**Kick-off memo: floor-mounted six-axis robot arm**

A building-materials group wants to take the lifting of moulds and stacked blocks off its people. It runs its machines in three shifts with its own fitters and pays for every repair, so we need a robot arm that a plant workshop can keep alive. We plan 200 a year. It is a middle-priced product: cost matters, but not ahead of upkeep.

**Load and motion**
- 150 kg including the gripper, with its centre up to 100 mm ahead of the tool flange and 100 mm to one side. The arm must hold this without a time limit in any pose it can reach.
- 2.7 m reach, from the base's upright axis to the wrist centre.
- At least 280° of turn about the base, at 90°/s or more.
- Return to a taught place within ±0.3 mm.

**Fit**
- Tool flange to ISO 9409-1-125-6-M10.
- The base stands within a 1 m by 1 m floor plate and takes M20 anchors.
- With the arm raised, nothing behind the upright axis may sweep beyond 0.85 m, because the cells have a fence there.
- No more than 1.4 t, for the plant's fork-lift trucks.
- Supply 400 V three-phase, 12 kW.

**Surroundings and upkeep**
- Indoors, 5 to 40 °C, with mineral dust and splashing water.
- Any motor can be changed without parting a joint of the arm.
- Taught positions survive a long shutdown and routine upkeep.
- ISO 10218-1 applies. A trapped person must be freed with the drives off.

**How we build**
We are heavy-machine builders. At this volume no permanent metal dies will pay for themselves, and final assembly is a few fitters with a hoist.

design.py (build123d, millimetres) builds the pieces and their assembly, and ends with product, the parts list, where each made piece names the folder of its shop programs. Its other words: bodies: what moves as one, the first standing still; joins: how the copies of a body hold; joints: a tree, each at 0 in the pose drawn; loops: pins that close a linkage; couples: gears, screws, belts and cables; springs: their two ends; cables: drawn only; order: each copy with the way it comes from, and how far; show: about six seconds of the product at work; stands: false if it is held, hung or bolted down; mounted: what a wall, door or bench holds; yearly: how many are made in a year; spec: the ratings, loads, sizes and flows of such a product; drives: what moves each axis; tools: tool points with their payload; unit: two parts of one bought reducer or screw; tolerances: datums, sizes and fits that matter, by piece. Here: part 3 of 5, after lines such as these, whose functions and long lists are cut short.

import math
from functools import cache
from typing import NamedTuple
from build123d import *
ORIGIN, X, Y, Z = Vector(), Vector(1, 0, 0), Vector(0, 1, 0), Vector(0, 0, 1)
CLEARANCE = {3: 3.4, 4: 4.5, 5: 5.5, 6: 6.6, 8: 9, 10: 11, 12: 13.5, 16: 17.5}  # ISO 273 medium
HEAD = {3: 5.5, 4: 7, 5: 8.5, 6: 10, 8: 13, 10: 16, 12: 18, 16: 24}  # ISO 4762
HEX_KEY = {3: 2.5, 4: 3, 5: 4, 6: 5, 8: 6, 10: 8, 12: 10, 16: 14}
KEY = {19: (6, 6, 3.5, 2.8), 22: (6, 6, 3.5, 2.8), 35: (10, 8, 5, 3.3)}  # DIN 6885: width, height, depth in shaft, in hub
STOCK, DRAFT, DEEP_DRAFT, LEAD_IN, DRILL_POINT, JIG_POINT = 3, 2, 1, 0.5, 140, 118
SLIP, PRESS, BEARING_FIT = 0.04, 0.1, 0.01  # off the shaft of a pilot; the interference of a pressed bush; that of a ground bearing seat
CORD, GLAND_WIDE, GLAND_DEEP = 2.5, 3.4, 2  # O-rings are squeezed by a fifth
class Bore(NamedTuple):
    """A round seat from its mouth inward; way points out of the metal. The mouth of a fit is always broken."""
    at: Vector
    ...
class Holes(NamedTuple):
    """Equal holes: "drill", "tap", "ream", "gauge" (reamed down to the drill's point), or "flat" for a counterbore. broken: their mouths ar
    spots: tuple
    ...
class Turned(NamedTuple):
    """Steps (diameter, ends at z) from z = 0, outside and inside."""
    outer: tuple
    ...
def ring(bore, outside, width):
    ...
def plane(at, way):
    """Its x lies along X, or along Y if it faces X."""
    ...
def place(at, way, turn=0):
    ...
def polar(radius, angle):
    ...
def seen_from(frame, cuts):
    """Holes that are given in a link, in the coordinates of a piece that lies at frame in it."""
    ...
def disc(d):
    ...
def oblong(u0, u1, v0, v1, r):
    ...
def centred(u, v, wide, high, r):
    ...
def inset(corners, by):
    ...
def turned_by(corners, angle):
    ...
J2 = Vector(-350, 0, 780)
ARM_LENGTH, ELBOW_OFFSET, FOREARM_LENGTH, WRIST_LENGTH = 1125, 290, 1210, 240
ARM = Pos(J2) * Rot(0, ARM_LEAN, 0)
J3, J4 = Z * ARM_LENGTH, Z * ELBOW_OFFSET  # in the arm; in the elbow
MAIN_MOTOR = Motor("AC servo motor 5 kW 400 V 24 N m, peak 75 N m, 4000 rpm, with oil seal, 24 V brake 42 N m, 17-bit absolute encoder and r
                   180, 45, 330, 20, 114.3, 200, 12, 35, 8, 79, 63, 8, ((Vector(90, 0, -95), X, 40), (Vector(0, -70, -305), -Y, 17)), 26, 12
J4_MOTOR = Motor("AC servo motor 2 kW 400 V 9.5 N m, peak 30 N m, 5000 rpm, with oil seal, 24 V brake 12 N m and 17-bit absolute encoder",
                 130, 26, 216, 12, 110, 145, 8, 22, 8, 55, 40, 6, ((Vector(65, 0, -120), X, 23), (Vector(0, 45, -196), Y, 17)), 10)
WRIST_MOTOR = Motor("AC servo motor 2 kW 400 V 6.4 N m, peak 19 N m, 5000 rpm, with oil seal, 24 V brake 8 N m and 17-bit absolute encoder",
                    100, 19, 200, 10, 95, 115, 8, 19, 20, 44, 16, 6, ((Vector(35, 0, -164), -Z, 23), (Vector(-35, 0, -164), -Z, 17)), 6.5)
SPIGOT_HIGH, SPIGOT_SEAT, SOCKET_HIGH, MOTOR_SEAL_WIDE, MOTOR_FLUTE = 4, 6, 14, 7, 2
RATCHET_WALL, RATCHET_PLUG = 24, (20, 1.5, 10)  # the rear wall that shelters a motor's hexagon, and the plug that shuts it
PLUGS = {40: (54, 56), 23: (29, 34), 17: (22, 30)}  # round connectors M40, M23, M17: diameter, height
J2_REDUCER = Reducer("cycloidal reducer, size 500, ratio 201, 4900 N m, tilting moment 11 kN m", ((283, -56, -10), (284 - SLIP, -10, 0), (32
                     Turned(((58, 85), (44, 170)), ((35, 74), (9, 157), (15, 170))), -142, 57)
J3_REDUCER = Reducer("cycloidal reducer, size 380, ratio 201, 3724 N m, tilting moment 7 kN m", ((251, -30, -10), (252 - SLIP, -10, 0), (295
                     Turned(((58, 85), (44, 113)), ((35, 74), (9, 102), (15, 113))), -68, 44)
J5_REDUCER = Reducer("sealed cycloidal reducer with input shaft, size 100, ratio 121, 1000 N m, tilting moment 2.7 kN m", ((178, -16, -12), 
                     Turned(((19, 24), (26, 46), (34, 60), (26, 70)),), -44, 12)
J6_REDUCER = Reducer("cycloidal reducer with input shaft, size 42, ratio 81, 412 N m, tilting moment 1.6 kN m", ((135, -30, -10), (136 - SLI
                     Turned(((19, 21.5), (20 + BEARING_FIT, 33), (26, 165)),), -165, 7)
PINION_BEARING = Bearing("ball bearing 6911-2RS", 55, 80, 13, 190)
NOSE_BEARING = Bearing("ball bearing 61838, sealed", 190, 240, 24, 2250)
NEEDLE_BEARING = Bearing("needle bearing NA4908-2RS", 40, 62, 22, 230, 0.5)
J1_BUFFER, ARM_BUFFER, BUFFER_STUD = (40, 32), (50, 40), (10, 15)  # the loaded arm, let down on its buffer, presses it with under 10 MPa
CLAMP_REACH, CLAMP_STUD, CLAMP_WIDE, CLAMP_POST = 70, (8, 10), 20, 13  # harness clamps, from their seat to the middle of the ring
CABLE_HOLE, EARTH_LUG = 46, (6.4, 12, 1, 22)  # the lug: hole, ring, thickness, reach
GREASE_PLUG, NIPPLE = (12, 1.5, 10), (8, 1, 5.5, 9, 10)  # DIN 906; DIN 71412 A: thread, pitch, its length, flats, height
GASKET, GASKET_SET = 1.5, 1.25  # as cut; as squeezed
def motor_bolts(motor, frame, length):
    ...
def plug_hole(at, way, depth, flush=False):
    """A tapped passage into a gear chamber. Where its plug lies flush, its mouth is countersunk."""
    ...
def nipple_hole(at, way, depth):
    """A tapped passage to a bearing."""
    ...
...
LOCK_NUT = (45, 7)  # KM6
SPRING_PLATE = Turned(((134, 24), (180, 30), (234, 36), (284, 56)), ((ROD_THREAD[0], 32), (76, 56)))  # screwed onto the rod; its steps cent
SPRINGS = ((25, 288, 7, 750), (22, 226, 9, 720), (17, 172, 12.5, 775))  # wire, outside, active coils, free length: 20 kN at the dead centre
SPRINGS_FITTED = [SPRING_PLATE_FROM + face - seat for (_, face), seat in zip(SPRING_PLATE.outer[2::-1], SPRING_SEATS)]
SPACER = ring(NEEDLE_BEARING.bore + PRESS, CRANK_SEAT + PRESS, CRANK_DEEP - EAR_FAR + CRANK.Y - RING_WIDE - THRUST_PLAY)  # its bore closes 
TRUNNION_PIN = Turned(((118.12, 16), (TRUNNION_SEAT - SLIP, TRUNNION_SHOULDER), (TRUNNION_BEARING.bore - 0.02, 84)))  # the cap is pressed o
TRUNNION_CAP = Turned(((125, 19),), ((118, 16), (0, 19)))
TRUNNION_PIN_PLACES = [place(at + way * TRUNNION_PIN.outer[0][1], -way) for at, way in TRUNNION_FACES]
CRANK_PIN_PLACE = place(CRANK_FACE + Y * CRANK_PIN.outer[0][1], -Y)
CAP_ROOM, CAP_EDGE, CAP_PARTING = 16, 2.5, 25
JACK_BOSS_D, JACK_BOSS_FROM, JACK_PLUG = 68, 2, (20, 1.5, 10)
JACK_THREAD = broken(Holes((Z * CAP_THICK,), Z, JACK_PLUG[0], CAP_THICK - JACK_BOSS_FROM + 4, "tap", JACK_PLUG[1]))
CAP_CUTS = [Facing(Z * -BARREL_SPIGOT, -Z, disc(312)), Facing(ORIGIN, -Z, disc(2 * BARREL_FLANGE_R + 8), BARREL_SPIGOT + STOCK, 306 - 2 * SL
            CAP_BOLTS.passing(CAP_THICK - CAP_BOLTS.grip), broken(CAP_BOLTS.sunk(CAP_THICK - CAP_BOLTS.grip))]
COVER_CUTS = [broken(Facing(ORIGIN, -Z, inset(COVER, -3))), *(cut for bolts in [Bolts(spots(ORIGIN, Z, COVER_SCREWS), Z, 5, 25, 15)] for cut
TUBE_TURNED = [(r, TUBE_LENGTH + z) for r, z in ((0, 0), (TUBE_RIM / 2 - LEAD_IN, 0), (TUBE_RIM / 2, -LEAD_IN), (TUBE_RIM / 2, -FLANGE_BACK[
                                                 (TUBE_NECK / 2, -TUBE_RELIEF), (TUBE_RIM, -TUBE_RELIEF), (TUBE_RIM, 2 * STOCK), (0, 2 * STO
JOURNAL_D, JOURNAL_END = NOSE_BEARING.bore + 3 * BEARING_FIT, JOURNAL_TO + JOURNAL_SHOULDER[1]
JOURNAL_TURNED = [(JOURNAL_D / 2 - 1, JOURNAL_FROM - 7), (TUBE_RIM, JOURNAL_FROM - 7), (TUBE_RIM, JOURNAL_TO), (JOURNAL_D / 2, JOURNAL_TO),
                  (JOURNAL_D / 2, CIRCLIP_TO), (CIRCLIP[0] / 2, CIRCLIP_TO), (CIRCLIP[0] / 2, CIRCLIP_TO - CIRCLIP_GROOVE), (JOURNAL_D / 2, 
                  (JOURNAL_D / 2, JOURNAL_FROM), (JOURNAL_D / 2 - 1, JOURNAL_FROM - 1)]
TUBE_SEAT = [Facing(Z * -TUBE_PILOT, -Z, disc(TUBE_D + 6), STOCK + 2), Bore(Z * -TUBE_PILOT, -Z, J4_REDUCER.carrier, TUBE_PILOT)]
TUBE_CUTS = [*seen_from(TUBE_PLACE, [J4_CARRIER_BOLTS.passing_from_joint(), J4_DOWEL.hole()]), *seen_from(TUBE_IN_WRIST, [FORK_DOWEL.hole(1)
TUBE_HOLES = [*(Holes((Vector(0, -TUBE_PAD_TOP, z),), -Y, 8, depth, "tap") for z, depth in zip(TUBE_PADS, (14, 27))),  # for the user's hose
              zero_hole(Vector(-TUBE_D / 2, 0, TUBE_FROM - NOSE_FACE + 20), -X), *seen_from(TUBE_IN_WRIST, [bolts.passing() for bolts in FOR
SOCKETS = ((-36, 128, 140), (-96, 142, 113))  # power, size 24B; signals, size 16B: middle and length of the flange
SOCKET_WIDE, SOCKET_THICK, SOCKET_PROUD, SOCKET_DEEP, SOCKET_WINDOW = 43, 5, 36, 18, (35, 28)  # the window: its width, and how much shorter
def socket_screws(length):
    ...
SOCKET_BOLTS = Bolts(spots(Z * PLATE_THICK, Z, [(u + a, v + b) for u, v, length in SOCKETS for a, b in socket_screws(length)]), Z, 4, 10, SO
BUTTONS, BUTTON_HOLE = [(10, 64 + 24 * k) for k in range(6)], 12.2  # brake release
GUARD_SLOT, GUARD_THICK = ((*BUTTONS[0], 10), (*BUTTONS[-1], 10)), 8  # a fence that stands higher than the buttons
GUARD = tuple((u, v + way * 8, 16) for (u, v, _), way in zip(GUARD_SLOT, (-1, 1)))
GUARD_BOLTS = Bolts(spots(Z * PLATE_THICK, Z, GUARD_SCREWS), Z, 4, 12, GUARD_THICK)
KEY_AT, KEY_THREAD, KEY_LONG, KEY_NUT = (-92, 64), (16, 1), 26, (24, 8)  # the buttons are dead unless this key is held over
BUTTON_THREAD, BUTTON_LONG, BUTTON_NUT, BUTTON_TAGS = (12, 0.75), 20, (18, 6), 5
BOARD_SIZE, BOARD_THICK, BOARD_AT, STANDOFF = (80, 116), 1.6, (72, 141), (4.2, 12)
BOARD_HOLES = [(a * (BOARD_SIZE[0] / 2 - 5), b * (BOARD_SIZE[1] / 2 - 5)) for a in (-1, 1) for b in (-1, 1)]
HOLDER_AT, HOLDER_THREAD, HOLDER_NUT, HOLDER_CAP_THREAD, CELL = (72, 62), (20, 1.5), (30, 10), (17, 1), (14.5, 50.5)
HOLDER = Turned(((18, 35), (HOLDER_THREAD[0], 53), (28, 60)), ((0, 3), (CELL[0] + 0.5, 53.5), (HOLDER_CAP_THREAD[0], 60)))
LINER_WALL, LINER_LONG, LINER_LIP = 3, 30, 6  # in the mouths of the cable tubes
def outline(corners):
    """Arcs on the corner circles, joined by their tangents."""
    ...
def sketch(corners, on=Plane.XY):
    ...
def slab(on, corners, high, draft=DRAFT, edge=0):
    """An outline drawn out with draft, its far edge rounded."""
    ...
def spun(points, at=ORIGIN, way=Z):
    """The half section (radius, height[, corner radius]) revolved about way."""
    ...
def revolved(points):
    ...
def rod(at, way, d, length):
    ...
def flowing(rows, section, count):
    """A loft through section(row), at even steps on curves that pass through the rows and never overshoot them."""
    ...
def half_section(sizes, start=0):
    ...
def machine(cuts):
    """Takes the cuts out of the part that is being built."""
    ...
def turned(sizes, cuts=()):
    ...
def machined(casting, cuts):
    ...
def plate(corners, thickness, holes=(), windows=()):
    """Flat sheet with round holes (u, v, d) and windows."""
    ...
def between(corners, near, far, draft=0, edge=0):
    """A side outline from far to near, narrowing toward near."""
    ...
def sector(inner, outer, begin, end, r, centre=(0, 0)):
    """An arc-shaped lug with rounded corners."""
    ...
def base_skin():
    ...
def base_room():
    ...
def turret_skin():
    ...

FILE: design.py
@cache
def turret_rooms():
    with BuildPart() as scoop:
        add([between(SCOOP_ROOM, SCOOP_FLOOR, SCOOP_RIM, DEEP_DRAFT), between(SCOOP_ROOM, SCOOP_RIM - 40, SCOOP_RIM)])
        add(slab(plane(J2 + Y * (SCOOP_FLOOR + 1), -Y), disc(2 * SHOULDER_R - 6), SCOOP_FLOOR + 1 - DRUM_FROM, edge=8), mode=Mode.SUBTRACT)
        add(slab(plane(J2 + Y * DRUM_FROM, -Y), MOTOR_PAD, DRUM_FROM - J2_MOTOR_FACE + STOCK, 0), mode=Mode.SUBTRACT)
        add(rod(SCOOP_WINDOW - X * 20, X, CABLE_HOLE, 40))
        floor, seat, land = DRUM_FROM + DRUM_FLOOR, J2_REDUCER.pilot / 2 - STOCK, J2_FACE - J2_SEAT_DEEP
        add(spun([(0, J2_MOTOR_FACE - 20), (50, J2_MOTOR_FACE - 20), (50, J2_MOTOR_FACE + 26), (80, J2_MOTOR_FACE + 42, 10), (82, floor, 10), (DRUM_ROOM_R, floor, 10), (DRUM_ROOM_R, land, 14),
                  (seat, land), (seat, J2_FACE + 30), (0, J2_FACE + 30)], J2, Y))
    with BuildPart() as chamber:
        add(spun([(0, J1_FACE - 40), (CHAMBER_R + 2, J1_FACE - 40), (CHAMBER_R, CHAMBER_TOP + 10, 8), (84, CHAMBER_TOP + 10), (76, CHAMBER_TOP - STOCK), (43, CHAMBER_TOP - STOCK),
                  (43, DISC_TOP + 30), (0, DISC_TOP + 30)]))
        seat, above = PINION_BEARING.outside / 2 - STOCK, J1_MOTOR_AT.Z - PINION_BEARING_AT.Z + 30
        add(spun([(0, -54), (seat, -54), (seat, 1), (PEDESTAL_BORE / 2, 1), (PEDESTAL_BORE / 2, above), (0, above)], PINION_BEARING_AT))
    with BuildPart() as cradle:
        add(between(inset(CRADLE, CRADLE_WALL), BRACKET_NEAR + BRACKET_THICK + 1, BRACKET_FAR - BRACKET_THICK - 1))
        add(slab(Plane.XY.offset(J1_FACE), disc(2 * DISC_R - 36), DISC_TOP - J1_FACE + 1, 0, 24), mode=Mode.SUBTRACT)
        add(between(CRADLE_WINDOW, BRACKET_NEAR - 25, BRACKET_FAR + 25))
    return [scoop.part, chamber.part, cradle.part, between(WEB_WINDOW, WEB_FROM - 10, WEB_FROM + WEB_THICK + 10),
            rod(Vector(TRUNNION.X, BRACKET_NEAR - 25, TRUNNION.Z), Y, TRUNNION_SEAT - 8, BRACKET_FAR - BRACKET_NEAR + 50)]


def arm_body(wall):
    """Both halves draw from the parting; the faces close in toward the elbow."""
    with BuildPart() as body:
        if wall:
            add(between(inset(ARM_OUTLINE, wall + 1), ARM_PARTING - 110, ARM_PARTING + 110))
        else:
            add([between(ARM_OUTLINE, ARM_PARTING + way * 110, ARM_PARTING, DRAFT) for way in (-1, 1)])
        for (low, high), way, edge in ((ARM_NEAR, -1, ARM_NEAR_EDGE), (ARM_FAR, 1, ARM_FAR_EDGE)):
            face = Plane((0, low - way * wall, 0), X, Vector(0, ARM_LENGTH, low - high) * way)
            split(bisect_by=face, keep=Keep.BOTTOM)
            fillet(body.faces().filter_by(GeomType.PLANE).sort_by(Axis.Y)[-(way > 0)].edges(), edge - wall * 0.7)
    return body.part


def ear(grow=0):
    return [between(inset(EAR, -grow), face, ARM_PARTING, DRAFT, 8) for face in (EAR_NEAR, EAR_FAR - 2)]


def fork_slot(grow=0):
    """The room in which the rod's eye swings."""
    begin, end = FORK_ANGLES
    return between(sector(FORK_FLOOR - grow, 330, begin - grow / 3, end + grow / 3, 12), ARM_PARTING - FORK_GAP / 2 - grow, ARM_PARTING + FORK_GAP / 2 + grow)


@cache
def arm_skin():
    with BuildPart() as skin:
        add(arm_body(0))
        add(ear())
        add([between(J3_EAR, face, ARM_PARTING, DRAFT, 3) for face in J3_EAR_FACES])
        add(slab(plane(CRANK_FACE - Y * 30, Y), disc(CRANK_HEAD[0] + 8), 30 + STOCK))
        for at, _, _, boss, mouth, far in HUBS:
            add(slab(plane(at + Y * (mouth + 30), -Y), disc(boss + 2), 30 + STOCK))
            add(slab(plane(at + Y * (far - 40), Y), disc(HUB_COVER_D + 10), 40 + STOCK))
        add(slab(plane(WINDOW_AT - Y * 20, Y), inset(WINDOW, -WINDOW_RIM - 3), 20 + STOCK))
        for (inner, outer, begin, end, face), at, root in ((SHOULDER_LUG, ORIGIN, 204), (ELBOW_LUG, J3, 186)):
            add(between(sector(inner, outer, begin, end, 9, (at.X, at.Z)), face, root, DRAFT, 4))
        inner, outer, _, _, face = ELBOW_LUG
        add([between(sector(inner + LUG_WALL, outer - LUG_WALL, *angles, 5, (J3.X, J3.Z)), face + LUG_POCKET_DEEP, face - 1, DRAFT) for angles in LUG_POCKETS], mode=Mode.SUBTRACT)
    return skin.part


@cache
def arm_rooms():
    with BuildPart() as room:
        add(arm_body(ARM_WALL))
        add([fork_slot(11), rod(CRANK_FACE, -Y, CRANK_HEAD[0], EAR_FAR - EAR_NEAR), rod(J2_ZERO_AT, Y, ZERO_PIN + 20, 26)], mode=Mode.SUBTRACT)
        add(fork_slot(11).moved(Pos(0, -HUB_THICK, 0)), mode=Mode.SUBTRACT)
        add(rod(ARM_EYE[0] - ARM_EYE[1] * 2, -ARM_EYE[1], ARM_EYE_BOSS, ARM_EYE_BOSS - 4), mode=Mode.SUBTRACT)
        for (at, seat, *_, mouth, far), (floor, taper) in zip(HUBS, HUB_FLOORS):
            add(spun([(0, mouth), (taper, mouth), (floor, seat + HUB_THICK + STOCK, 30), (0, seat + HUB_THICK + STOCK)], at, Y), mode=Mode.SUBTRACT)
            add(rod(at + Y * (far - 48), Y, HUB_OPENING, 90))
            add(rod(at + Y * (seat - 50), Y, 120, 100))
        add(slab(plane(WINDOW_AT - Y * 50, Y), WINDOW, 90, 0))
    return [room.part, fork_slot() + rod(CRANK_FACE + Y * 30, -Y, CRANK_SEAT - 10, 220)]


@cache
def barrel_skin():
    r, rim, end = BARREL_R, BARREL_FLANGE_R, BARREL_END + STOCK
    with BuildPart() as skin:
        add(spun([(0, BARREL_NOSE - STOCK), (48, BARREL_NOSE - STOCK), (r - 30, BARREL_NOSE + 26, 50), (r, BARREL_SHOULDER - 30, 60), (r, BARREL_FLANGE_FROM - 3, 6),
                  (rim, BARREL_FLANGE_FROM, 4), (rim, end), (0, end)], way=X))
        add([slab(plane(way * (r - 20), way), disc(TRUNNION_BOSS_D), TRUNNION_BOSS - r + 20 + STOCK) for way in (Y, -Y)])
        add([spun([(0, r - 8), (BARREL_PAD_D / 2 + 2, r - 8), (BARREL_PAD_D / 2, BARREL_PAD_TOP - 1.5, 3), (0, BARREL_PAD_TOP)], X * x) for x in BARREL_PADS])
    return skin.part


@cache
def barrel_room():
    r, (outer, middle, inner) = BARREL_R - BARREL_WALL, SPRING_SEATS
    return spun([(0, BARREL_NOSE - 50), (22, BARREL_NOSE - 50), (22, BUSH_BOSS_END), (38, BUSH_BOSS_END), (42, inner + 12, 5), (64, inner + 12), (66, inner), (88.5, inner), (89.5, middle), (115.5, middle),
                 (116.5, outer), (147, outer, 2), (r, outer + 30), (r, BARREL_END + 90), (0, BARREL_END + 90)], way=X)


def elbow_section(x, centre, crown, half, bottom, r):
    return Plane.YZ.offset(x) * outline(((half - r, bottom + r, r), (0, centre, crown), (r - half, bottom + r, r)))


def top_shell(inner, outer, grow=0):
    """A piece of tube about the forearm axis, as wide and long as the top cover."""
    half = TOP_COVER_HALF + grow / 3
    with BuildPart() as shell:
        revolve(sketch(oblong(TOP_COVER_FROM - grow, TOP_COVER_TO + grow, inner, outer, 0), Plane.XZ).rotate(Axis.X, -half), Axis.X, 2 * half)
    return shell.part


@cache
def elbow_skin():
    with BuildPart() as skin:
        add(flowing(ELBOW_ROWS, elbow_section, 22))
        add(slab(plane(ORIGIN, -Y), disc(2 * ELBOW_R + 2), 140, DEEP_DRAFT))
        add(rod(J4 + X * NOSE_BAND_TO, -X, NOSE_BAND_D, NOSE_BAND_TO - NOSE_FACE + STOCK))
        add(slab(plane(J4 + X * (NOSE_FACE + 2), X), NOSE_LUG, NOSE_BAND_TO - NOSE_FACE, 0, 3))
        add(slab(plane(ELBOW_CLAMP - Y * 14, Y), disc(30), 14, edge=2))
        extrude(sketch(ELBOW_SLOPE, Plane.YZ), 400, both=True, mode=Mode.SUBTRACT)
        add(rod(Y * (J3_FACE + STOCK), Y, 2 * ELBOW_R - 6, 60), mode=Mode.SUBTRACT)
        add(between(sector(*LUG_WAY, 6), LUG_WAY_FLOOR, ELBOW_STOP_TO), mode=Mode.SUBTRACT)
        add(slab(plane(ORIGIN, Y), disc(2 * ELBOW_R + 2), SHROUD_TO, DEEP_DRAFT, 3))
        add([between(stop, ELBOW_STOP_TO, ELBOW_STOP_FROM, 0, 2) for stop in ELBOW_STOPS])
        add(top_shell(TOP_SEAT_R - 10, TOP_SEAT_R, 2).moved(Pos(J4)))
        for x, angle in TOP_SCREWS:
            rib = sketch(centred(x, TOP_SEAT_R - 4, TOP_RIB_WIDE, 14, 2), Plane.XZ).rotate(Axis.X, math.copysign(TOP_COVER_HALF + 0.3, angle))
            add(Solid.revolve(rib, TOP_RIB_TO - TOP_COVER_HALF, Axis(ORIGIN, X * angle)).moved(Pos(J4)))
    return skin.part

@cache
def elbow_rooms():
    inner = ELBOW_R - ELBOW_WALL
    corner = math.sqrt((inner - 40) ** 2 - (RECESS_TOP - 40) ** 2)
    drum = spun([(0, J3_FACE - 51), (ELBOW_R - 18, J3_FACE - 51), (ELBOW_R + 2, J3_FACE - 26), (ELBOW_R + 32, 113), (ELBOW_R + 32, 150), (0, 150)], way=Y)
    with BuildPart() as recess:
        add(between(((0, 0, inner), (corner, RECESS_TOP - 40, 40), (-corner, RECESS_TOP - 40, 40)), -180, RECESS_FLOOR, -DEEP_DRAFT))
        add(slab(plane(Y * (RECESS_FLOOR + 1), -Y), inset(MOTOR_PAD, 1), RECESS_FLOOR + 1 - J3_MOTOR_FACE + STOCK, 0), mode=Mode.SUBTRACT)
        seat, face = J3_REDUCER.pilot / 2 - STOCK, J3_FACE + STOCK
        add(spun([(0, 0), (50, 0), (50, J3_ROOM_FROM), (seat, J3_ROOM_FROM), (seat, face), (SHROUD_R, face, 2), (SHROUD_R, ELBOW_STOP_TO + 2), (0, ELBOW_STOP_TO + 2)], way=Y))
    seat, seat_end = NOSE_BEARING.outside / 2 - STOCK, NOSE_FACE + NOSE_SEAT_DEEP
    with BuildPart() as chamber:
        add(spun([(0, NOSE_FACE - 50), (seat, NOSE_FACE - 50), (seat, seat_end - 2), (seat + 4, seat_end - 1), (NOSE_ROOM_R, seat_end + 16, 20), (NOSE_ROOM_R, J4_FACE - STOCK, 5),
                  (92, J4_FACE - STOCK), (92, J4_FACE + 14), (96, J4_FACE + 16), (96, J4_FACE + 26),
                  (J4_CHAMBER_R + 14, J4_FACE + 36, 10), (J4_CHAMBER_R + 14, J4_WALL_FROM + 6, 14), (62, J4_WALL_FROM + 6), (56, J4_WALL_FROM - STOCK), (30, J4_WALL_FROM - STOCK),
                  (30, J4_MOTOR_FACE + 20), (0, J4_MOTOR_FACE + 20)], J4, X))
        add(slab(Plane.YZ.offset(J4_FACE + 40), oblong(-104, 90, 118, 250, 20), J4_WALL_FROM - J4_FACE - 40, 0))
        add(between(KEEL_POCKET, *KEEL_POCKET_SIDES) - rod(J4 + X * NOSE_FACE, X, 2 * (NOSE_ROOM_R + KEEL_ROOF), J4_FACE + 40 - NOSE_FACE))
        add(rod(J4_MOTOR_AT + X * 20, -X, 64, 70))
        add([rod(J4 + X * (J4_FACE + 10) + Z.rotate(Axis.X, angle) * (J4_CHAMBER_R + 22), X, 30, J4_WALL_FROM - J4_FACE + 10) for angle in (-TOP_SCREW_ANGLE, TOP_SCREW_ANGLE)], mode=Mode.SUBTRACT)
        add(drum, mode=Mode.SUBTRACT)
    with BuildPart() as pocket:
        add(slab(Plane.YZ.offset(J4_MOTOR_FACE + STOCK), REAR_POCKET, 160, 0))
        add(drum, mode=Mode.SUBTRACT)
        add(rod(ELBOW_CABLE_WAY, Y, CABLE_HOLE, 70))
    return [recess.part, chamber.part, pocket.part]


@cache
def tube_skin():
    r, rim, flange = TUBE_D / 2, COLLAR_RECESS / 2 + STOCK, TUBE_LENGTH - TUBE_FLANGE - STOCK
    with BuildPart() as skin:
        band, begin = JOURNAL_SHOULDER[0] / 2, JOURNAL_FROM - 5
        add(spun([(0, -TUBE_PILOT - STOCK), (r, -TUBE_PILOT - STOCK), (r, begin - 2, 2.5), (band, begin + 2), (band, JOURNAL_END - 1), (r, JOURNAL_END + 3, 2.5),
                  (r, flange - 9, 3), (rim, flange + 1), (rim, TUBE_LENGTH + STOCK), (0, TUBE_LENGTH + STOCK)]))
        add([spun([(0, r - 6), (TUBE_PAD_D / 2 + 3, r - 6), (TUBE_PAD_D / 2, TUBE_PAD_TOP - 1, 3), (0, TUBE_PAD_TOP)], Z * z, -Y) for z in TUBE_PADS])
    return skin.part


@cache
def tube_room():
    r, hub = TUBE_D / 2 - TUBE_WALL, TUBE_HUB_BORE / 2
    return spun([(0, -70), (hub, -70), (hub, TUBE_HUB + STOCK), (r - 6, TUBE_HUB + STOCK + 1), (r, TUBE_HUB + TUBE_BACK_FACE[1] - 2), (r, TUBE_LENGTH + 70), (0, TUBE_LENGTH + 70)])


def fork_section(x, y0, y1, half, r):
    return Plane.YZ.offset(x) * outline(oblong(y0, y1, -half, half, r))


def throat(grow=0):
    """The room in which the tilting housing swings."""
    flare = [[(x, way * z, grow) for x, z in THROAT_FLARE][::way] for way in (1, -1)]
    return [between(corners, -CHEEK_GAP / 2 - grow, CHEEK_GAP / 2 + grow) for corners in (inset(THROAT, -grow), *flare)]


@cache
def fork_skin():
    with BuildPart() as skin:
        add(flowing(FORK_ROWS, fork_section, 12))
        add(slab(plane(X * (COLLAR_END + STOCK), -X), disc(COLLAR_D), 60, 0, 12))
        add(between(CHEEK, NEAR_RIM - STOCK, FAR_RIM + STOCK))
        add([slab(plane(way * (top - 20), way), corners, 20, 0, 2) for corners, top in ((FORK_STOP, FORK_STOP_TOP), (FORK_RIB, FORK_RIB_TOP)) for way in (Z, -Z)])
        for room in throat():
            add(room, mode=Mode.SUBTRACT)
    return skin.part


@cache
def fork_rooms():
    inner = [(x, max(y0 + FORK_WALL, NEAR_FLOOR + FORK_FLOOR_THICK), min(y1 - FORK_WALL, FAR_FLOOR - FORK_FLOOR_THICK), half - FORK_WALL, min(r - FORK_WALL, 92)) for x, y0, y1, half, r in FORK_ROWS]
    with BuildPart() as room:
        add(flowing(inner, fork_section, 12))
        split(bisect_by=Plane.YZ.offset(FORK_FACE - 36), keep=Keep.BOTTOM)
        for wall in throat(FORK_WALL - 1):
            add(wall, mode=Mode.SUBTRACT)
        add(spun([(0, FORK_FACE - 46), (FORK_BORE / 2, FORK_FACE - 46), (FORK_BORE / 2, FORK_FACE + STOCK), (COLLAR_RECESS / 2 - STOCK, FORK_FACE + STOCK), (COLLAR_RECESS / 2 - STOCK, COLLAR_END + 40), (0, COLLAR_END + 40)], way=X))
        add([slab(Plane(frame).offset(-30), MOTOR_OPENING, 40, 0) for frame in WRIST_MOTOR_PLACES])
        add([between(corners, floor + way.Y * 30, floor - way.Y * 10) for corners, floor, way in PLUG_WINDOWS])
        add(between(inset(CHEEK, CHEEK_RIM + 2), NEAR_RIM - 30, NEAR_FLOOR - STOCK))
        add(between(inset(CHEEK, CHEEK_RIM + 2), FAR_FLOOR + STOCK, FAR_RIM + 30))
        add([rod(Y * (NEAR_FLOOR - 10), Y, 102, 30), rod(Y * (FAR_FLOOR + 10), -Y, J5_REDUCER.pilot - 2 * STOCK, 70)])
    return [room.part]


def tilt_section(z, length, width, r):
    return Plane.XY.offset(z) * outline(oblong(-length, length, -width, width, r))


@cache
def tilt_skin():
    with BuildPart() as skin:
        add(flowing(TILT_ROWS, tilt_section, 12))
        add(slab(Plane.XY.offset(J6_FACE - STOCK), disc(NOSE_D), NOSE_FROM - J6_FACE + STOCK, 0, 5))
        add(slab(Plane.XY.offset(J6_FACE + 1), NOSE_PAD, NOSE_FROM - J6_FACE + 1, 0, 2))
        add([rod(way * (TILT_SIDE + STOCK), -way, d, 20) for way, d in TILT_BOSSES])
        add(rod(Z * (TILT_TOP + STOCK), -Z, TILT_COVER_D + 6, 14))
    return skin.part


@cache
def tilt_rooms():
    low, high = TILT_SHELF
    with BuildPart() as room:
        add(slab(Plane.XY.offset(high), TILT_CHAMBER, TILT_TOP - 16 - high, 0, 10))
        seat = J6_REDUCER.pilot / 2 - STOCK
        add(spun([(0, J6_FACE - 40), (seat, J6_FACE - 40), (seat, J6_FACE + 52), (52, J6_FACE + 64), (18, J6_FACE + 64), (18, high + 10), (0, high + 10)]))
        loft([Face(tilt_section(J6_FACE + 58, 80, 60, 50)), Face(tilt_section(low - STOCK, 100, 58, 30))], ruled=True)
        add([rod(Z * (TILT_TOP + 30), -Z, 74, 60), rod(Y * (-TILT_SIDE - 30), Y, 64, 70)])
        add([rod(Vector(side * SHELF_WINDOW_AT, 0, low - 10), Z, SHELF_WINDOW_D, high - low + 20) for side in (1, -1)])
    return [room.part]


def casting(skin, rooms):
    with BuildPart() as piece:
        add(skin)
        for room in rooms:
            add(room, mode=Mode.SUBTRACT)
    return piece.part


def make_base():
    return machined(casting(base_skin(), [base_room()]), BASE_CUTS + BASE_HOLES)


def make_turret():
    return machined(casting(turret_skin(), turret_rooms()), TURRET_CUTS + TURRET_HOLES)


def make_lower_arm():
    return machined(casting(arm_skin(), arm_rooms()), ARM_CUTS + ARM_HOLES)


def make_balancer_barrel():
    return machined(casting(barrel_skin(), [barrel_room()]), BARREL_CUTS + BARREL_HOLES)


def make_elbow_housing():
    return machined(casting(elbow_skin(), elbow_rooms()), ELBOW_CUTS + ELBOW_HOLES)


def make_wrist_fork():
    return machined(casting(fork_skin(), fork_rooms()), FORK_CUTS + FORK_HOLES)


def make_tilting_housing():
    return machined(casting(tilt_skin(), tilt_rooms()), TILT_CUTS + TILT_HOLES)


@cache
def cap_skin():
    rim, inside = BARREL_FLANGE_R, 145
    return spun([(0, JACK_BOSS_FROM), (JACK_BOSS_D / 2 - 1, JACK_BOSS_FROM, 3), (JACK_BOSS_D / 2, CAP_ROOM, 3), (inside - 1, CAP_ROOM, 4), (inside, -BARREL_SPIGOT - STOCK), (rim - 22, -BARREL_SPIGOT - STOCK), (rim - 21, -STOCK, 2.5), (rim - 1, -STOCK), (rim, CAP_PARTING),
                 (rim - 0.1, CAP_THICK, CAP_EDGE), (0, CAP_THICK)])


@cache
def cover_skin():
    with BuildPart() as skin:
        add(slab(Plane.XY.offset(COVER_PARTING), COVER, COVER_HIGH - COVER_PARTING, edge=COVER_EDGE))
        add(slab(Plane.XY.offset(-2), inset(COVER, (COVER_PARTING + 2) * math.tan(math.radians(DRAFT))), COVER_PARTING + 2, -DRAFT))
        add(slab(Plane.XY.offset(-3), inset(COVER, COVER_RIM - 1), COVER_HIGH - COVER_WALL + 3, 3, 3), mode=Mode.SUBTRACT)
        add(slab(Plane.XY.offset(COVER_HIGH - 1.5), (COVER_DIMPLE,), 3, -45), mode=Mode.SUBTRACT)
    return skin.part


def make_balancer_cap():
    return machined(cap_skin(), [*CAP_CUTS, JACK_THREAD])


def make_wrist_cover():
    return machined(cover_skin(), COVER_CUTS)


def make_forearm_tube():
    return machined(casting(tube_skin(), [tube_room(), spun(TUBE_TURNED), spun(JOURNAL_TURNED), rod(Z * TUBE_HUB, Z, *TUBE_BACK_FACE)]), TUBE_SEAT + TUBE_CUTS + TUBE_HOLES)


# ---- Gears, pulleys and shafts


def flank(module, teeth, backlash):
    """Half the angle of an involute tooth, at radii from root to tip."""
    pitch = module * teeth / 2
    base, root, involute = pitch * math.cos(math.radians(20)), pitch - 1.25 * module, lambda a: math.tan(a) - a
    half = lambda r: (math.pi * module / 2 - backlash) / 2 / pitch + involute(math.radians(20)) - involute(math.acos(min(base / r, 1)))
    start = max(base, root)
    return [(root, half(start))] * (root < base) + [(r, half(r)) for r in (start + (pitch + module - start) * k / 4 for k in range(5))]


def gear_sketch(gear):
    """One tooth stands on +x."""
    side, edges, step = flank(*gear), [], math.tau / gear.teeth
    at = lambda r, a: (r * math.cos(a), r * math.sin(a))
    for k in range(gear.teeth):
        up, down = [at(r, k * step - a) for r, a in side], [at(r, k * step + a) for r, a in side]
        for line in (up, down):
            edges += [Edge.make_line(*line[:2])] * (len(line) > 5) + [Edge.make_spline([Vector(p) for p in line[-5:]])]
        edges += [Edge.make_three_point_arc(up[-1], at(side[-1][0], k * step), down[-1]),
                  Edge.make_three_point_arc(down[0], at(side[0][0], (k + 0.5) * step), at(side[0][0], (k + 1) * step - side[0][1]))]
    return Face(Wire(edges))


def keyway(shaft, start, end):
    wide, _, _, deep = KEY[shaft]
    return Solid.make_box(shaft / 2 + deep, wide, end - start, Plane((0, -wide / 2, start)))


def keyseat(shaft, end, length, way):
    """The shaft's end lies at z = end and points to way."""
    return slab(Plane(key_place(shaft, end, way)), key_outline(shaft, length), 2 * KEY[shaft][2], 0)


def key_outline(shaft, length):
    r = KEY[shaft][0] / 2
    return (r, 0, r), (length - r, 0, r)


def key_place(shaft, end, way=1):
    return Plane((shaft / 2 - KEY[shaft][2], 0, end - way * KEY_INSET), Z * -way, X).location


def end_thread(m, z, way):
    return Holes((Z * z,), Z * way, m, END_THREAD, "tap")


def geared(blank, gear, start, end, cuts=(), keyed=None):
    with BuildPart() as piece:
        revolve(half_section(blank), Axis.Z)
        gaps = Face(outline(disc(gear.tip + 4)), [gear_sketch(gear).outer_wire()])
        extrude(gaps.moved(Pos(0, 0, start)), end - start, dir=Z, mode=Mode.SUBTRACT)
        if keyed:
            add(keyway(keyed, 0, blank.inner[0][1] - 4), mode=Mode.SUBTRACT)
        machine(cuts)
    return piece.part


J1_WHEEL_CUTS, J4_WHEEL_CUTS = ([bolts.passing(wide - bolts.grip), bolts.sunk(wide - bolts.grip)] for bolts, wide in ((J1_WHEEL_BOLTS, J1_GEAR_WIDE), (J4_WHEEL_BOLTS, J4_GEAR_WIDE)))
CROSS_SHAFT_CUTS = [end_thread(6, 0, -1), end_thread(6, CROSS_SHAFT.length, 1)]
SLEEVE_CUTS = seen_from(SLEEVE_PLACE, [SLEEVE_BOLTS.passing(6), SLEEVE_BOLTS.sunk(6)])
CARRIER_CUTS = seen_from(CARRIER_PLACE, [CARRIER_BOLTS.passing(CARRIER_THICK - CARRIER_BOLTS.grip), CARRIER_BOLTS.sunk(CARRIER_THICK - CARRIER_BOLTS.grip)])
TILT_COVER_CUTS = seen_from(TILT_COVER_PLACE, [TILT_COVER_BOLTS.passing()])
CRANK_PIN_CUTS = [*seen_from(CRANK_PIN_PLACE, [CRANK_BOLTS.passing()]), *nipple_hole(*CRANK_NIPPLE, CRANK_PIN_FEEDS[1] + 2 - CRANK_WELL[1]),
                  Holes(tuple(Vector(0, NEEDLE_BEARING.bore / 2, z) for z in CRANK_PIN_FEEDS), Y, 3, NEEDLE_BEARING.bore / 2)]
BUSH_CUTS = nipple_hole(*BUSH_NIPPLE, 16)
TRUNNION_PIN_CUTS = seen_from(TRUNNION_PIN_PLACES[0], [TRUNNION_BOLTS[0].passing(8), TRUNNION_BOLTS[0].sunk(8)])
MOTOR_PLATE_CUTS = [Bore(ORIGIN, -Z, WRIST_MOTOR.spigot, MOTOR_PLATE_THICK + 1), WRIST_MOTOR_BOLTS.tapped()]
MOTOR_PLATE_WINDOWS = [((u - SLOT_TRAVEL, v, 3.6), (u + SLOT_TRAVEL, v, 3.6)) for u, v in MOTOR_PLATE_SLOTS]


def make_j1_pinion():
    return geared(J1_PINION_BLANK, J1_PINION, J1_PINION_BLANK.outer[-2][1], J1_PINION_BLANK.length, keyed=MAIN_MOTOR.shaft)


def make_j4_pinion():
    return geared(J4_PINION_BLANK, J4_PINION, J4_PINION_BLANK.outer[0][1], J4_PINION_BLANK.length, keyed=J4_MOTOR.shaft)


def make_j1_centre_gear():
    return geared(J1_WHEEL, J1_GEAR, 0, J1_GEAR_WIDE, J1_WHEEL_CUTS)


def make_j4_centre_gear():
    return geared(J4_WHEEL, J4_GEAR, 0, J4_GEAR_WIDE, J4_WHEEL_CUTS)


def pulley(teeth):
    r = pulley_d(teeth) / 2
    with BuildPart() as piece:
        revolve(half_section(pulley_blank(teeth)), Axis.Z)
        rim = outline(tuple(corner for k in range(teeth) for corner in (*turned_by(groove(teeth), 360 * k / teeth), (0, 0, r))))
        extrude(Face(outline(disc(2 * r + 4)), [rim]).moved(Pos(0, 0, GROOVE_FROM)), PULLEY_WIDE, dir=Z, mode=Mode.SUBTRACT)
        add(keyway(SMALL_SHAFT, 0, PULLEY_WIDE), mode=Mode.SUBTRACT)
    return piece.part


def make_motor_pulley():
    return pulley(MOTOR_TEETH)


def make_driven_pulley():
    return pulley(DRIVEN_TEETH)


def make_motor_pulley_flange():
    return turned(pulley_washer(MOTOR_TEETH))


def make_driven_pulley_flange():
    return turned(pulley_washer(DRIVEN_TEETH))


def make_cross_shaft():
    with BuildPart() as piece:
        revolve(half_section(CROSS_SHAFT), Axis.Z)
        add([keyseat(SMALL_SHAFT, end, WRIST_MOTOR.key_length, way) for end, way in ((0, -1), (CROSS_SHAFT.length, 1))], mode=Mode.SUBTRACT)
        machine(CROSS_SHAFT_CUTS)
    return piece.part


def make_j1_cable_tube():
    return turned(J1_TUBE, [J1_TUBE_BOLTS.passing()])


def make_j4_cable_tube():
    return turned(J4_TUBE, [J4_TUBE_BOLTS.passing()])


def make_trunnion_sleeve():
    return turned(SLEEVE, SLEEVE_CUTS)


def make_bearing_spacer():
    return turned(BEARING_SPACER)


def make_cheek_carrier():
    return turned(CARRIER, CARRIER_CUTS)


def make_tilt_cover():
    return turned(TILT_COVER, TILT_COVER_CUTS)


def make_tool_flange():
    return turned(FLANGE, [*FLANGE_CUTS, FLANGE_ZERO])


def make_stop_pin():
    return turned(STOP_PIN)


def make_motor_plate():
    return machined(plate(MOTOR_PLATE, MOTOR_PLATE_THICK, windows=MOTOR_PLATE_WINDOWS), MOTOR_PLATE_CUTS)

# ---- Balancer


def make_crank_pin():
    with BuildPart() as piece:
        revolve(half_section(CRANK_PIN), Axis.Z)
        add(spun([(0, -CENTRE_HOLE), (CENTRE_HOLE * math.tan(math.radians(30)), 0), (0, 0)], Z * CRANK_PIN.length), mode=Mode.SUBTRACT)
        machine(CRANK_PIN_CUTS)
    return piece.part


def make_trunnion_pin():
    return turned(TRUNNION_PIN, TRUNNION_PIN_CUTS)


def make_trunnion_cap():
    return turned(TRUNNION_CAP)


def make_guide_bush():
    return turned(BUSH, BUSH_CUTS)


def make_balancer_rod():
    return turned(ROD)


def make_rod_eye():
    return machined(plate(EYE, EYE_WIDE), EYE_CUTS)


def make_spring_plate():
    return turned(SPRING_PLATE)


def make_eye_spacer():
    return turned(SPACER)


def tube(bore, outside, length):
    with BuildPart() as piece:
        with BuildSketch():
            Circle(outside / 2)
            Circle(bore / 2, mode=Mode.SUBTRACT)
        extrude(amount=length)
    return piece.part


def make_outer_spring():
    return spring(0)


def make_middle_spring():
    return spring(1)


def make_inner_spring():
    return spring(2)


def spring(k):
    wire, outside, *_ = SPRINGS[k]
    return tube(outside - 2 * wire, outside, SPRINGS_FITTED[k])


# ---- Sheet pieces: outline, thickness, holes, windows


def drilled(points, m):
    return [(u, v, CLEARANCE[m]) for u, v in points]


HUB_COVER = (disc(HUB_COVER_D), ARM_COVER_THICK, drilled(HUB_COVER_SCREWS, 6) + [(0, 0, GROMMET_HOLE)], [])
WINDOW_COVER = (inset(WINDOW, -WINDOW_RIM), ARM_COVER_THICK, drilled(WINDOW_SCREWS, 6) + drilled([(0, 0)], CLAMP_STUD[0]), [])
CONNECTOR_PLATE = (PLATE_OUTLINE, PLATE_THICK, drilled(PLATE_SCREWS, 6) + [(u, v, BUTTON_HOLE) for u, v in BUTTONS] + [(*KEY_AT, KEY_THREAD[0] + 0.2), (*HOLDER_AT, HOLDER_THREAD[0] + 0.3)],
                   [centred(u, v, SOCKET_WINDOW[0], length - SOCKET_WINDOW[1], 6) for u, v, length in SOCKETS])
BUTTON_GUARD = (GUARD, GUARD_THICK, [], [GUARD_SLOT])
CONNECTOR_PLATE_CUTS = [SOCKET_BOLTS.tapped(), GUARD_BOLTS.tapped(PLATE_THICK), Holes(tuple(Vector(BOARD_AT[0] + u, BOARD_AT[1] + v, PLATE_THICK) for u, v in BOARD_HOLES), Z, STANDOFF[0], PLATE_THICK + 1, "ream")]
BUTTON_GUARD_CUTS = seen_from(Pos(0, 0, PLATE_THICK), [GUARD_BOLTS.passing()])
PLATE_GASKET = (PLATE_OUTLINE, GASKET, drilled(PLATE_SCREWS, 6), [TUNNEL])
NOSE_HALF_RING = (sector(NOSE_RING_BORE / 2, NOSE_RING_D / 2, NOSE_SPLIT, 180 - NOSE_SPLIT, 1), NOSE_RING_THICK, drilled(NOSE_SCREWS[:3], 5), [])
WRIST_GASKET = (COVER, GASKET, drilled(COVER_SCREWS, 5), [inset(COVER, COVER_RIM)])


def make_hub_cover():
    return plate(*HUB_COVER)


def make_window_cover():
    return plate(*WINDOW_COVER)


def make_connector_plate():
    return machined(plate(*CONNECTOR_PLATE), CONNECTOR_PLATE_CUTS)


def make_button_guard():
    return machined(plate(*BUTTON_GUARD), BUTTON_GUARD_CUTS)


def make_plate_gasket():
    return plate(*PLATE_GASKET)


def make_wrist_gasket():
    return plate(*WRIST_GASKET)


def make_nose_half_ring():
    return plate(*NOSE_HALF_RING)


def make_elbow_cover():
    with BuildPart() as piece:
        add(top_shell(TOP_SEAT_R, TOP_SEAT_R + TOP_COVER_THICK))
        add([rod(X * x + way * (TOP_SEAT_R - 2), way, CLEARANCE[6], TOP_COVER_THICK + 4) for x, way in ((x, Z.rotate(Axis.X, angle)) for x, angle in TOP_SCREWS)], mode=Mode.SUBTRACT)
    return piece.part


def make_brake_board():
    return plate(centred(0, 0, *BOARD_SIZE, 2), BOARD_THICK, [(u, v, 3.2) for u, v in BOARD_HOLES])


# ---- Bought parts


@cache
def screw(m, length):
    with BuildPart() as piece:
        add(revolved([(0, -length), (m / 2 - 0.5, -length), (m / 2, 0.5 - length), (m / 2, 0), (HEAD[m] / 2, 0), (HEAD[m] / 2, 0.9 * m), (HEAD[m] / 2 - 0.1 * m, m), (0, m)]))
        with BuildSketch(Plane.XY.offset(m)):
            RegularPolygon(HEX_KEY[m] / 2, 6, major_radius=False)
        extrude(amount=-0.55 * m, mode=Mode.SUBTRACT)
    return piece.part


@cache
def diamond_pin(d, length):
    """Its free half is relieved along x, toward the pilot, so that it locates only the angle."""
    pressed, free = d / 2 + 0.012, d / 2 - 0.01
    with BuildPart() as piece:
        add(revolved([(0, 0), (0.4 * d, 0), (pressed, 0.1 * d), (pressed, length / 2), (free, length / 2), (free, length - 0.1 * d), (0.4 * d, length), (0, length)]))
        with BuildSketch(Plane.XY.offset(length / 2)):
            Circle(d)
            Polygon((0.4 * d, 0), (0, 0.75 * d), (-0.4 * d, 0), (0, -0.75 * d), align=None, mode=Mode.SUBTRACT)
        extrude(amount=length, mode=Mode.SUBTRACT)
    return piece.part


def dowel(sizes):
    return sizes.place() * diamond_pin(sizes.d, sizes.length)


@cache
def key(shaft, length):
    return plate(key_outline(shaft, length), KEY[shaft][1])


def shaft_key(motor):
    return key_place(motor.shaft, motor.shaft_length) * key(motor.shaft, motor.key_length)


@cache
def inner_ring(sizes):
    r, wide, depth = sizes.bore / 2, sizes.width, (sizes.outside - sizes.bore) / 2
    land, race = r + 0.32 * depth, r + 0.2 * depth
    half = [(r, 0.6 - sizes.proud), (r + 0.6, -sizes.proud), (land, -sizes.proud), (land, 0.3 * wide), (race, 0.4 * wide)]
    return revolved(half + [(radius, wide - z) for radius, z in half[::-1]])


@cache
def outer_ring(sizes):
    """With the rolling elements and the shields."""
    r, wide, depth, play = sizes.outside / 2, sizes.width, (sizes.outside - sizes.bore) / 2, 0.03
    shield, land, race = r - 0.3 * depth, r - 0.68 * depth + play, r - 0.8 * depth + play
    half = [(race, 0.4 * wide + play), (land, 0.3 * wide + play), (land, 0.5), (shield, 0.5), (shield, 0), (r - 0.6, 0), (r, 0.6)]
    return revolved(half + [(radius, wide - z) for radius, z in half[::-1]])


@cache
def ball_rings(sizes, ball):
    """The inner and the outer ring of a spherical plain bearing."""
    middle = Pos(0, 0, sizes.width / 2)
    with BuildPart() as inner:
        revolve(half_section(ring(sizes.bore, sizes.outside, sizes.width + 2 * sizes.proud), -sizes.proud), Axis.Z)
        add(middle * Solid.make_sphere(ball / 2), mode=Mode.INTERSECT)
    with BuildPart() as outer:
        revolve(half_section(ring(sizes.bore, sizes.outside, sizes.width)), Axis.Z)
        add(middle * Solid.make_sphere(ball / 2 + 0.03), mode=Mode.SUBTRACT)
    return inner.part, outer.part


def circlip(groove, outside, thick):
    """As it sits in its groove, with the holes for the pliers beside its gap."""
    return plate(sector(groove / 2, outside / 2, 6, 354, 1), thick, [(*polar((groove + outside) / 4, angle), 4) for angle in (-9, 9)])


def lip_seal(bore, outside, wide):
    """Its lip faces z = 0."""
    lip, r = bore / 2 - 0.4, outside / 2 + 0.15
    return revolved([(r - 2.5, 0), (r, 0), (r, wide - 0.6), (r - 0.6, wide), (lip + 1.5, wide), (lip, 3), (lip, 1), (lip + 3, 1), (lip + 3.5, wide - 2.5), (r - 2.5, wide - 2.5)])


@cache
def o_ring(bore):
    with BuildPart() as piece:
        Torus((bore + CORD) / 2, CORD / 2)
    return piece.part


def harness_clamp(bore):
    """A hinged, rubber-lined ring along x, on a post."""
    m, length = CLAMP_STUD
    with BuildPart() as piece:
        add(revolved([(0, -length), (m / 2, -length), (m / 2, 0), (CLAMP_POST / 2, 0), (CLAMP_POST / 2, CLAMP_REACH - bore / 2 - 1), (0, CLAMP_REACH - bore / 2 - 1)]))
        with BuildSketch(Plane.YZ):
            with Locations((0, CLAMP_REACH)):
                Circle(bore / 2 + 5)
                Circle(bore / 2, mode=Mode.SUBTRACT)
        extrude(amount=CLAMP_WIDE / 2, both=True)
    return piece.part


@cache
def earth_lug():
    hole, eye, thick, reach = EARTH_LUG
    with BuildPart() as piece:
        add(plate(((0, 0, eye / 2), (reach - 8, 0, 2)), thick, [(0, 0, hole)]))
        add(rod(Vector(reach, 0, 3), -X, 5.6, 10))
    return piece.part


@cache
def buffer(d, high):
    m, length = BUFFER_STUD
    return revolved([(0, -length), (m / 2, -length), (m / 2, 0), (d / 2, 0), (d / 2, high, 3), (0, high)])


@cache
def screw_plug(d, _, length):
    with BuildPart() as piece:
        revolve(half_section(ring(0, d, length), -length), Axis.Z)
        with BuildSketch():
            RegularPolygon(d / 4, 6, major_radius=False)
        extrude(amount=-5, mode=Mode.SUBTRACT)
    return piece.part


@cache
def lock_nut():
    with BuildPart() as piece:
        revolve(half_section(ring(ROD_THREAD[0], *LOCK_NUT)), Axis.Z)
        with PolarLocations(LOCK_NUT[0] / 2, 4):
            Box(4, 5, 2 * LOCK_NUT[1], mode=Mode.SUBTRACT)
    return piece.part


@cache
def plug(d):
    outside, high = PLUGS[d]
    return turned(Turned(((outside, SOCKET_HIGH + 4), (outside - 3, high)), ((d, SOCKET_HIGH), (0, high))))


def motor_plug(motor, number):
    at, way, d = motor.sockets[number]
    return place(at, way) * plug(d)


def heavy_socket(length):
    with BuildPart() as piece:
        add(plate(centred(0, 0, SOCKET_WIDE, length, 4), SOCKET_THICK, drilled(socket_screws(length), 4)))
        extrude(sketch(centred(0, 0, SOCKET_WIDE, length - 23, 6)), SOCKET_PROUD)
        extrude(sketch(centred(0, 0, SOCKET_WIDE - 8, length - 31, 3), Plane.XY.offset(SOCKET_PROUD)), -18, mode=Mode.SUBTRACT)
        extrude(sketch(centred(0, 0, SOCKET_WINDOW[0] - 3, length - SOCKET_WINDOW[1] - 6, 6)), -SOCKET_DEEP)
    return piece.part


def key_switch():
    r = KEY_THREAD[0] / 2
    with BuildPart() as piece:
        add(revolved([(0, -KEY_LONG), (r, -KEY_LONG), (r, 0), (r + 3, 0), (r + 3, 4, 1.5), (0, 4)]))
        with BuildSketch(Plane.XY.offset(4)):
            Rectangle(2, 8)
        extrude(amount=-12, mode=Mode.SUBTRACT)
        with BuildSketch(Plane.XY.offset(-KEY_LONG)):
            with GridLocations(BUTTON_TAGS, 0, 2, 1):
                Rectangle(0.6, 2.8)
        extrude(amount=-5)
    return piece.part


def cell_holder():
    with BuildPart() as piece:
        revolve(half_section(HOLDER), Axis.Z)
        with BuildSketch():
            with GridLocations(BUTTON_TAGS, 0, 2, 1):
                Rectangle(0.6, 2.8)
        extrude(amount=-5)
    return piece.part


@cache
def nipple():
    m, _, length, flats, high = NIPPLE
    with BuildPart() as piece:
        add(revolved([(0, -length), (m / 2, -length), (m / 2, 3), (2.3, 4.5), (2.3, high - 4), (3.25, high - 2.5, 1), (2, high), (0, high)]))
        with BuildSketch():
            RegularPolygon(flats / 2, 6, major_radius=False)
        extrude(amount=3)
    return piece.part


def tube_liner(sizes):
    """Its lip lies on the end of a cable tube, at z = 0."""
    r, rim = sizes.inner[0][0] / 2, round(sizes.outer[-1][0]) / 2
    return revolved([(r - LINER_WALL, -LINER_LONG), (r + 0.3, -LINER_LONG), (r + 0.3, 0), (rim, 0), (rim, LINER_LIP, 1.5), (r - LINER_WALL, LINER_LIP, 5)])


@cache
def push_button():
    with BuildPart() as piece:
        add(revolved([(0, -BUTTON_LONG), (BUTTON_THREAD[0] / 2, -BUTTON_LONG), (BUTTON_THREAD[0] / 2, 0), (8.5, 0), (8.5, 2, 1), (4.5, 2), (4.5, 4.5, 1), (0, 4.5)]))
        with BuildSketch(Plane.XY.offset(-BUTTON_LONG)):
            with GridLocations(BUTTON_TAGS, 0, 2, 1):
                Rectangle(0.6, 2.8)
        extrude(amount=-5)
    return piece.part


@cache
def nut(m, flats, high):
    with BuildPart() as piece:
        with BuildSketch():
            RegularPolygon(flats / 2, 6, major_radius=False)
            Circle(m / 2, mode=Mode.SUBTRACT)
        extrude(amount=high)
    return piece.part


def belt(length):
    loop = ((0, 0, pulley_d(DRIVEN_TEETH) / 2), (belt_centres(length), 0, pulley_d(MOTOR_TEETH) / 2))
    return plate(inset(loop, -BELT_THICK), BELT_WIDE, windows=[loop])


@cache
def mitre_gear():
    """Its apex is the origin, its hub at +z."""
    cone, virtual = MITRE.module * MITRE.teeth / math.sqrt(2), MITRE.teeth * math.sqrt(2)
    back = Plane(Vector(1, 0, 1).normalized() * cone, (1, 0, -1), (1, 0, 1))
    side = [(r * math.cos(a) - cone, r * math.sin(a)) for r, a in flank(MITRE.module, virtual, MITRE.backlash)]
    heel = [back.from_local_coords(p) for p in [(side[0][0] - 1, -side[0][1]), *((u, -v) for u, v in side), *side[::-1], (side[0][0] - 1, side[0][1])]]
    toe = 1 - MITRE_FACE / cone
    tooth = Solid.make_loft([Wire.make_polygon([p * k for p in heel]) for k in (0.99, toe + 0.01)], ruled=True)
    root, bore = back.from_local_coords((-1.25 * MITRE.module, 0)), SMALL_SHAFT / 2
    with BuildPart() as piece:
        add(revolved([(bore, MITRE_FRONT), (root.X * toe - 1, MITRE_FRONT), (root.X * toe, root.Z * toe), (root.X, root.Z), (root.X - 4, root.Z + 4), (MITRE_HUB / 2, root.Z + 4),
                      (MITRE_HUB / 2, MITRE_BACK - 1), (13.5, MITRE_BACK - 1), (13.5, MITRE_BACK), (bore + 0.2, MITRE_BACK), (bore, MITRE_BACK - 0.4)]))
        add([tooth.rotate(Axis.Z, 360 * k / MITRE.teeth) for k in range(MITRE.teeth)])
        add(keyway(SMALL_SHAFT, MITRE_FRONT - 4, MITRE_BACK), mode=Mode.SUBTRACT)
    return piece.part


class MotorParts(NamedTuple):
    housing: Part
    stator: Part
    brake: Part
    encoder: Part
    seal: Part
    rotor: Part


def motor(sizes):
    side, journal = sizes.side, sizes.shaft + 5
    body = -sizes.sockets[0][0].Z if sizes.sockets[0][1].Z else sizes.length
    room, drum, front = round(0.86 * side), round(0.52 * side), sizes.flange + 8
    pack, brake = front + round(0.5 * body), front + round(0.66 * body)
    tail, spindle = (body - RATCHET_WALL, sizes.hexagon + 2) if sizes.hexagon else (body - 6, 12)
    with BuildPart() as housing:
        with BuildSketch():
            Rectangle(side, side - 2 * sizes.notch)
            Rectangle(side - 2 * sizes.notch, side)
            Circle(0.47 * side)
            with PolarLocations(side / 2, 3, 90, 270):
                Rectangle(2 * MOTOR_FLUTE, round(0.16 * side), mode=Mode.SUBTRACT)
        extrude(amount=-body)
        extrude(sketch(centred(0, 0, side, side, side / 12)), -sizes.flange)
        extrude(sketch(centred(0, 0, 0.36 * side, 0.7 * side, 8)), -sizes.length)
        revolve(half_section(ring(0, sizes.spigot - SLIP, SPIGOT_HIGH + 1), -1), Axis.Z)
        for at, way, d in sizes.sockets:
            add(rod(at, way, PLUGS[d][0] + 4, side / 2), mode=Mode.SUBTRACT)
            add(rod(at, way, d, SOCKET_HIGH))
        add([rod(Z * -front, -Z, room, brake - front), rod(Z * -brake, -Z, drum, tail - brake), rod(Z * SPIGOT_HIGH, -Z, journal + 0.06, front + SPIGOT_HIGH),
             rod(Z * SPIGOT_HIGH, -Z, journal + 16, MOTOR_SEAL_WIDE)], mode=Mode.SUBTRACT)
        if sizes.hexagon:
            add(rod(Z * (1 - tail), -Z, RATCHET_PLUG[0], RATCHET_WALL + 2), mode=Mode.SUBTRACT)
        machine([motor_bolts(sizes, Location(), 0).passing_from_joint(0)._replace(kind="flat")])
    with BuildPart() as rotor:
        steps = ((spindle, tail - brake - 2), (journal, tail - pack - 5.9), (drum - 2, tail - front - 2.1), (journal, tail + sizes.shoulder - 2), (sizes.shaft, tail + sizes.shaft_length - 2))
        revolve(half_section(Turned(steps), 2 - tail), Axis.Z)
        add(keyseat(sizes.shaft, sizes.shaft_length, sizes.key_length, 1), mode=Mode.SUBTRACT)
        machine([end_thread(sizes.end_screw, sizes.shaft_length, 1)])
        if sizes.hexagon:
            with BuildSketch(Plane.XY.offset(2 - tail)):
                RegularPolygon(sizes.hexagon / 2, 6, major_radius=False)
            extrude(amount=RATCHET_PLUG[2] - RATCHET_WALL)
    annulus = lambda bore, outside, start, end: revolved([(bore / 2, -end), (outside / 2, -end), (outside / 2, -start), (bore / 2, -start)])
    return MotorParts(housing.part, annulus(drum, room, front, pack), annulus(journal + 0.06, room, pack + 4, brake), annulus(spindle + 0.06, drum, brake + 4, tail),
                      lip_seal(journal, journal + 15.7, MOTOR_SEAL_WIDE).moved(place(Z * SPIGOT_HIGH, -Z)), rotor.part)


class ReducerHoles(NamedTuple):
    case: list
    carrier: list
    input: list = []
    keyed: int = 0


class ReducerParts(NamedTuple):
    case: Part
    carrier: Part
    input: Part
    bearings: list
    seal: Part


# Grease goes in on the output side of each reducer but J4, through its gearing, and out by the plugs of the housing; J5 has both plugs in its back: place, way and depth in the reducer's frame
PORTS = {1: [(Vector(0, -219.5, 56), -Y, 56)], 2: [(Vector(*polar(162, 60), 15), Vector(*polar(1, 60)), 36)], 3: [(Vector(147, 0, J3_PORT_Y - J3_FACE), X, 36)],
         5: [(way * 68 + Z * J5_REDUCER.back, -Z, 30) for way in (Y, -Y)], 6: [(Z * J6_REDUCER.output, Z, 30)]}


def ports(k):
    return [cut for port in PORTS[k] for cut in plug_hole(*port)]


J1_HOLES = ReducerHoles(seen_from(J1_PLACE, [J1_CASE_BOLTS.passing(14), J1_CASE_BOLTS.sunk(14)]) + ports(1),
                        seen_from(J1_PLACE, [J1_CARRIER_BOLTS.tapped(), J1_DOWEL.hole(1)]) + seen_from(J1_TUBE_PLACE.inverse() * J1_PLACE, [J1_TUBE_BOLTS.tapped()]),
                        seen_from(J1_WHEEL_PLACE.inverse() * J1_PLACE, [J1_WHEEL_BOLTS.tapped()]))
J2_HOLES = ReducerHoles(seen_from(J2_PLACE, [J2_CASE_BOLTS.passing()]) + ports(2),
                        seen_from(ARM.inverse() * J2_PLACE, [HUB_BOLTS[0].tapped(), HUB_DOWELS[0].hole(1)]), keyed=MAIN_MOTOR.shaft)
J3_HOLES = ReducerHoles(seen_from(J3_PLACE, [J3_CASE_BOLTS.passing()]) + ports(3),
                        seen_from(Pos(J3) * J3_PLACE, [HUB_BOLTS[1].tapped(), HUB_DOWELS[1].hole(1)]), keyed=MAIN_MOTOR.shaft)
J4_HOLES = ReducerHoles(seen_from(J4_PLACE, [J4_CASE_BOLTS.passing()]),
                        seen_from(J4_PLACE, [J4_CARRIER_BOLTS.tapped(), J4_DOWEL.hole(1)]) + seen_from(J4_TUBE_PLACE.inverse() * J4_PLACE, [J4_TUBE_BOLTS.tapped()]),
                        seen_from(J4_WHEEL_PLACE.inverse() * J4_PLACE, [J4_WHEEL_BOLTS.tapped()]))
J5_HOLES = ReducerHoles(seen_from(J5_PLACE, [J5_CASE_BOLTS.passing()]),
                        seen_from(J5_PLACE, [J5_CARRIER_BOLTS.passing(J5_SUNK), J5_CARRIER_BOLTS.sunk(J5_SUNK), J5_DOWEL.hole(1)]) + ports(5),
                        [end_thread(6, J5_REDUCER.input_from, -1)], SMALL_SHAFT)
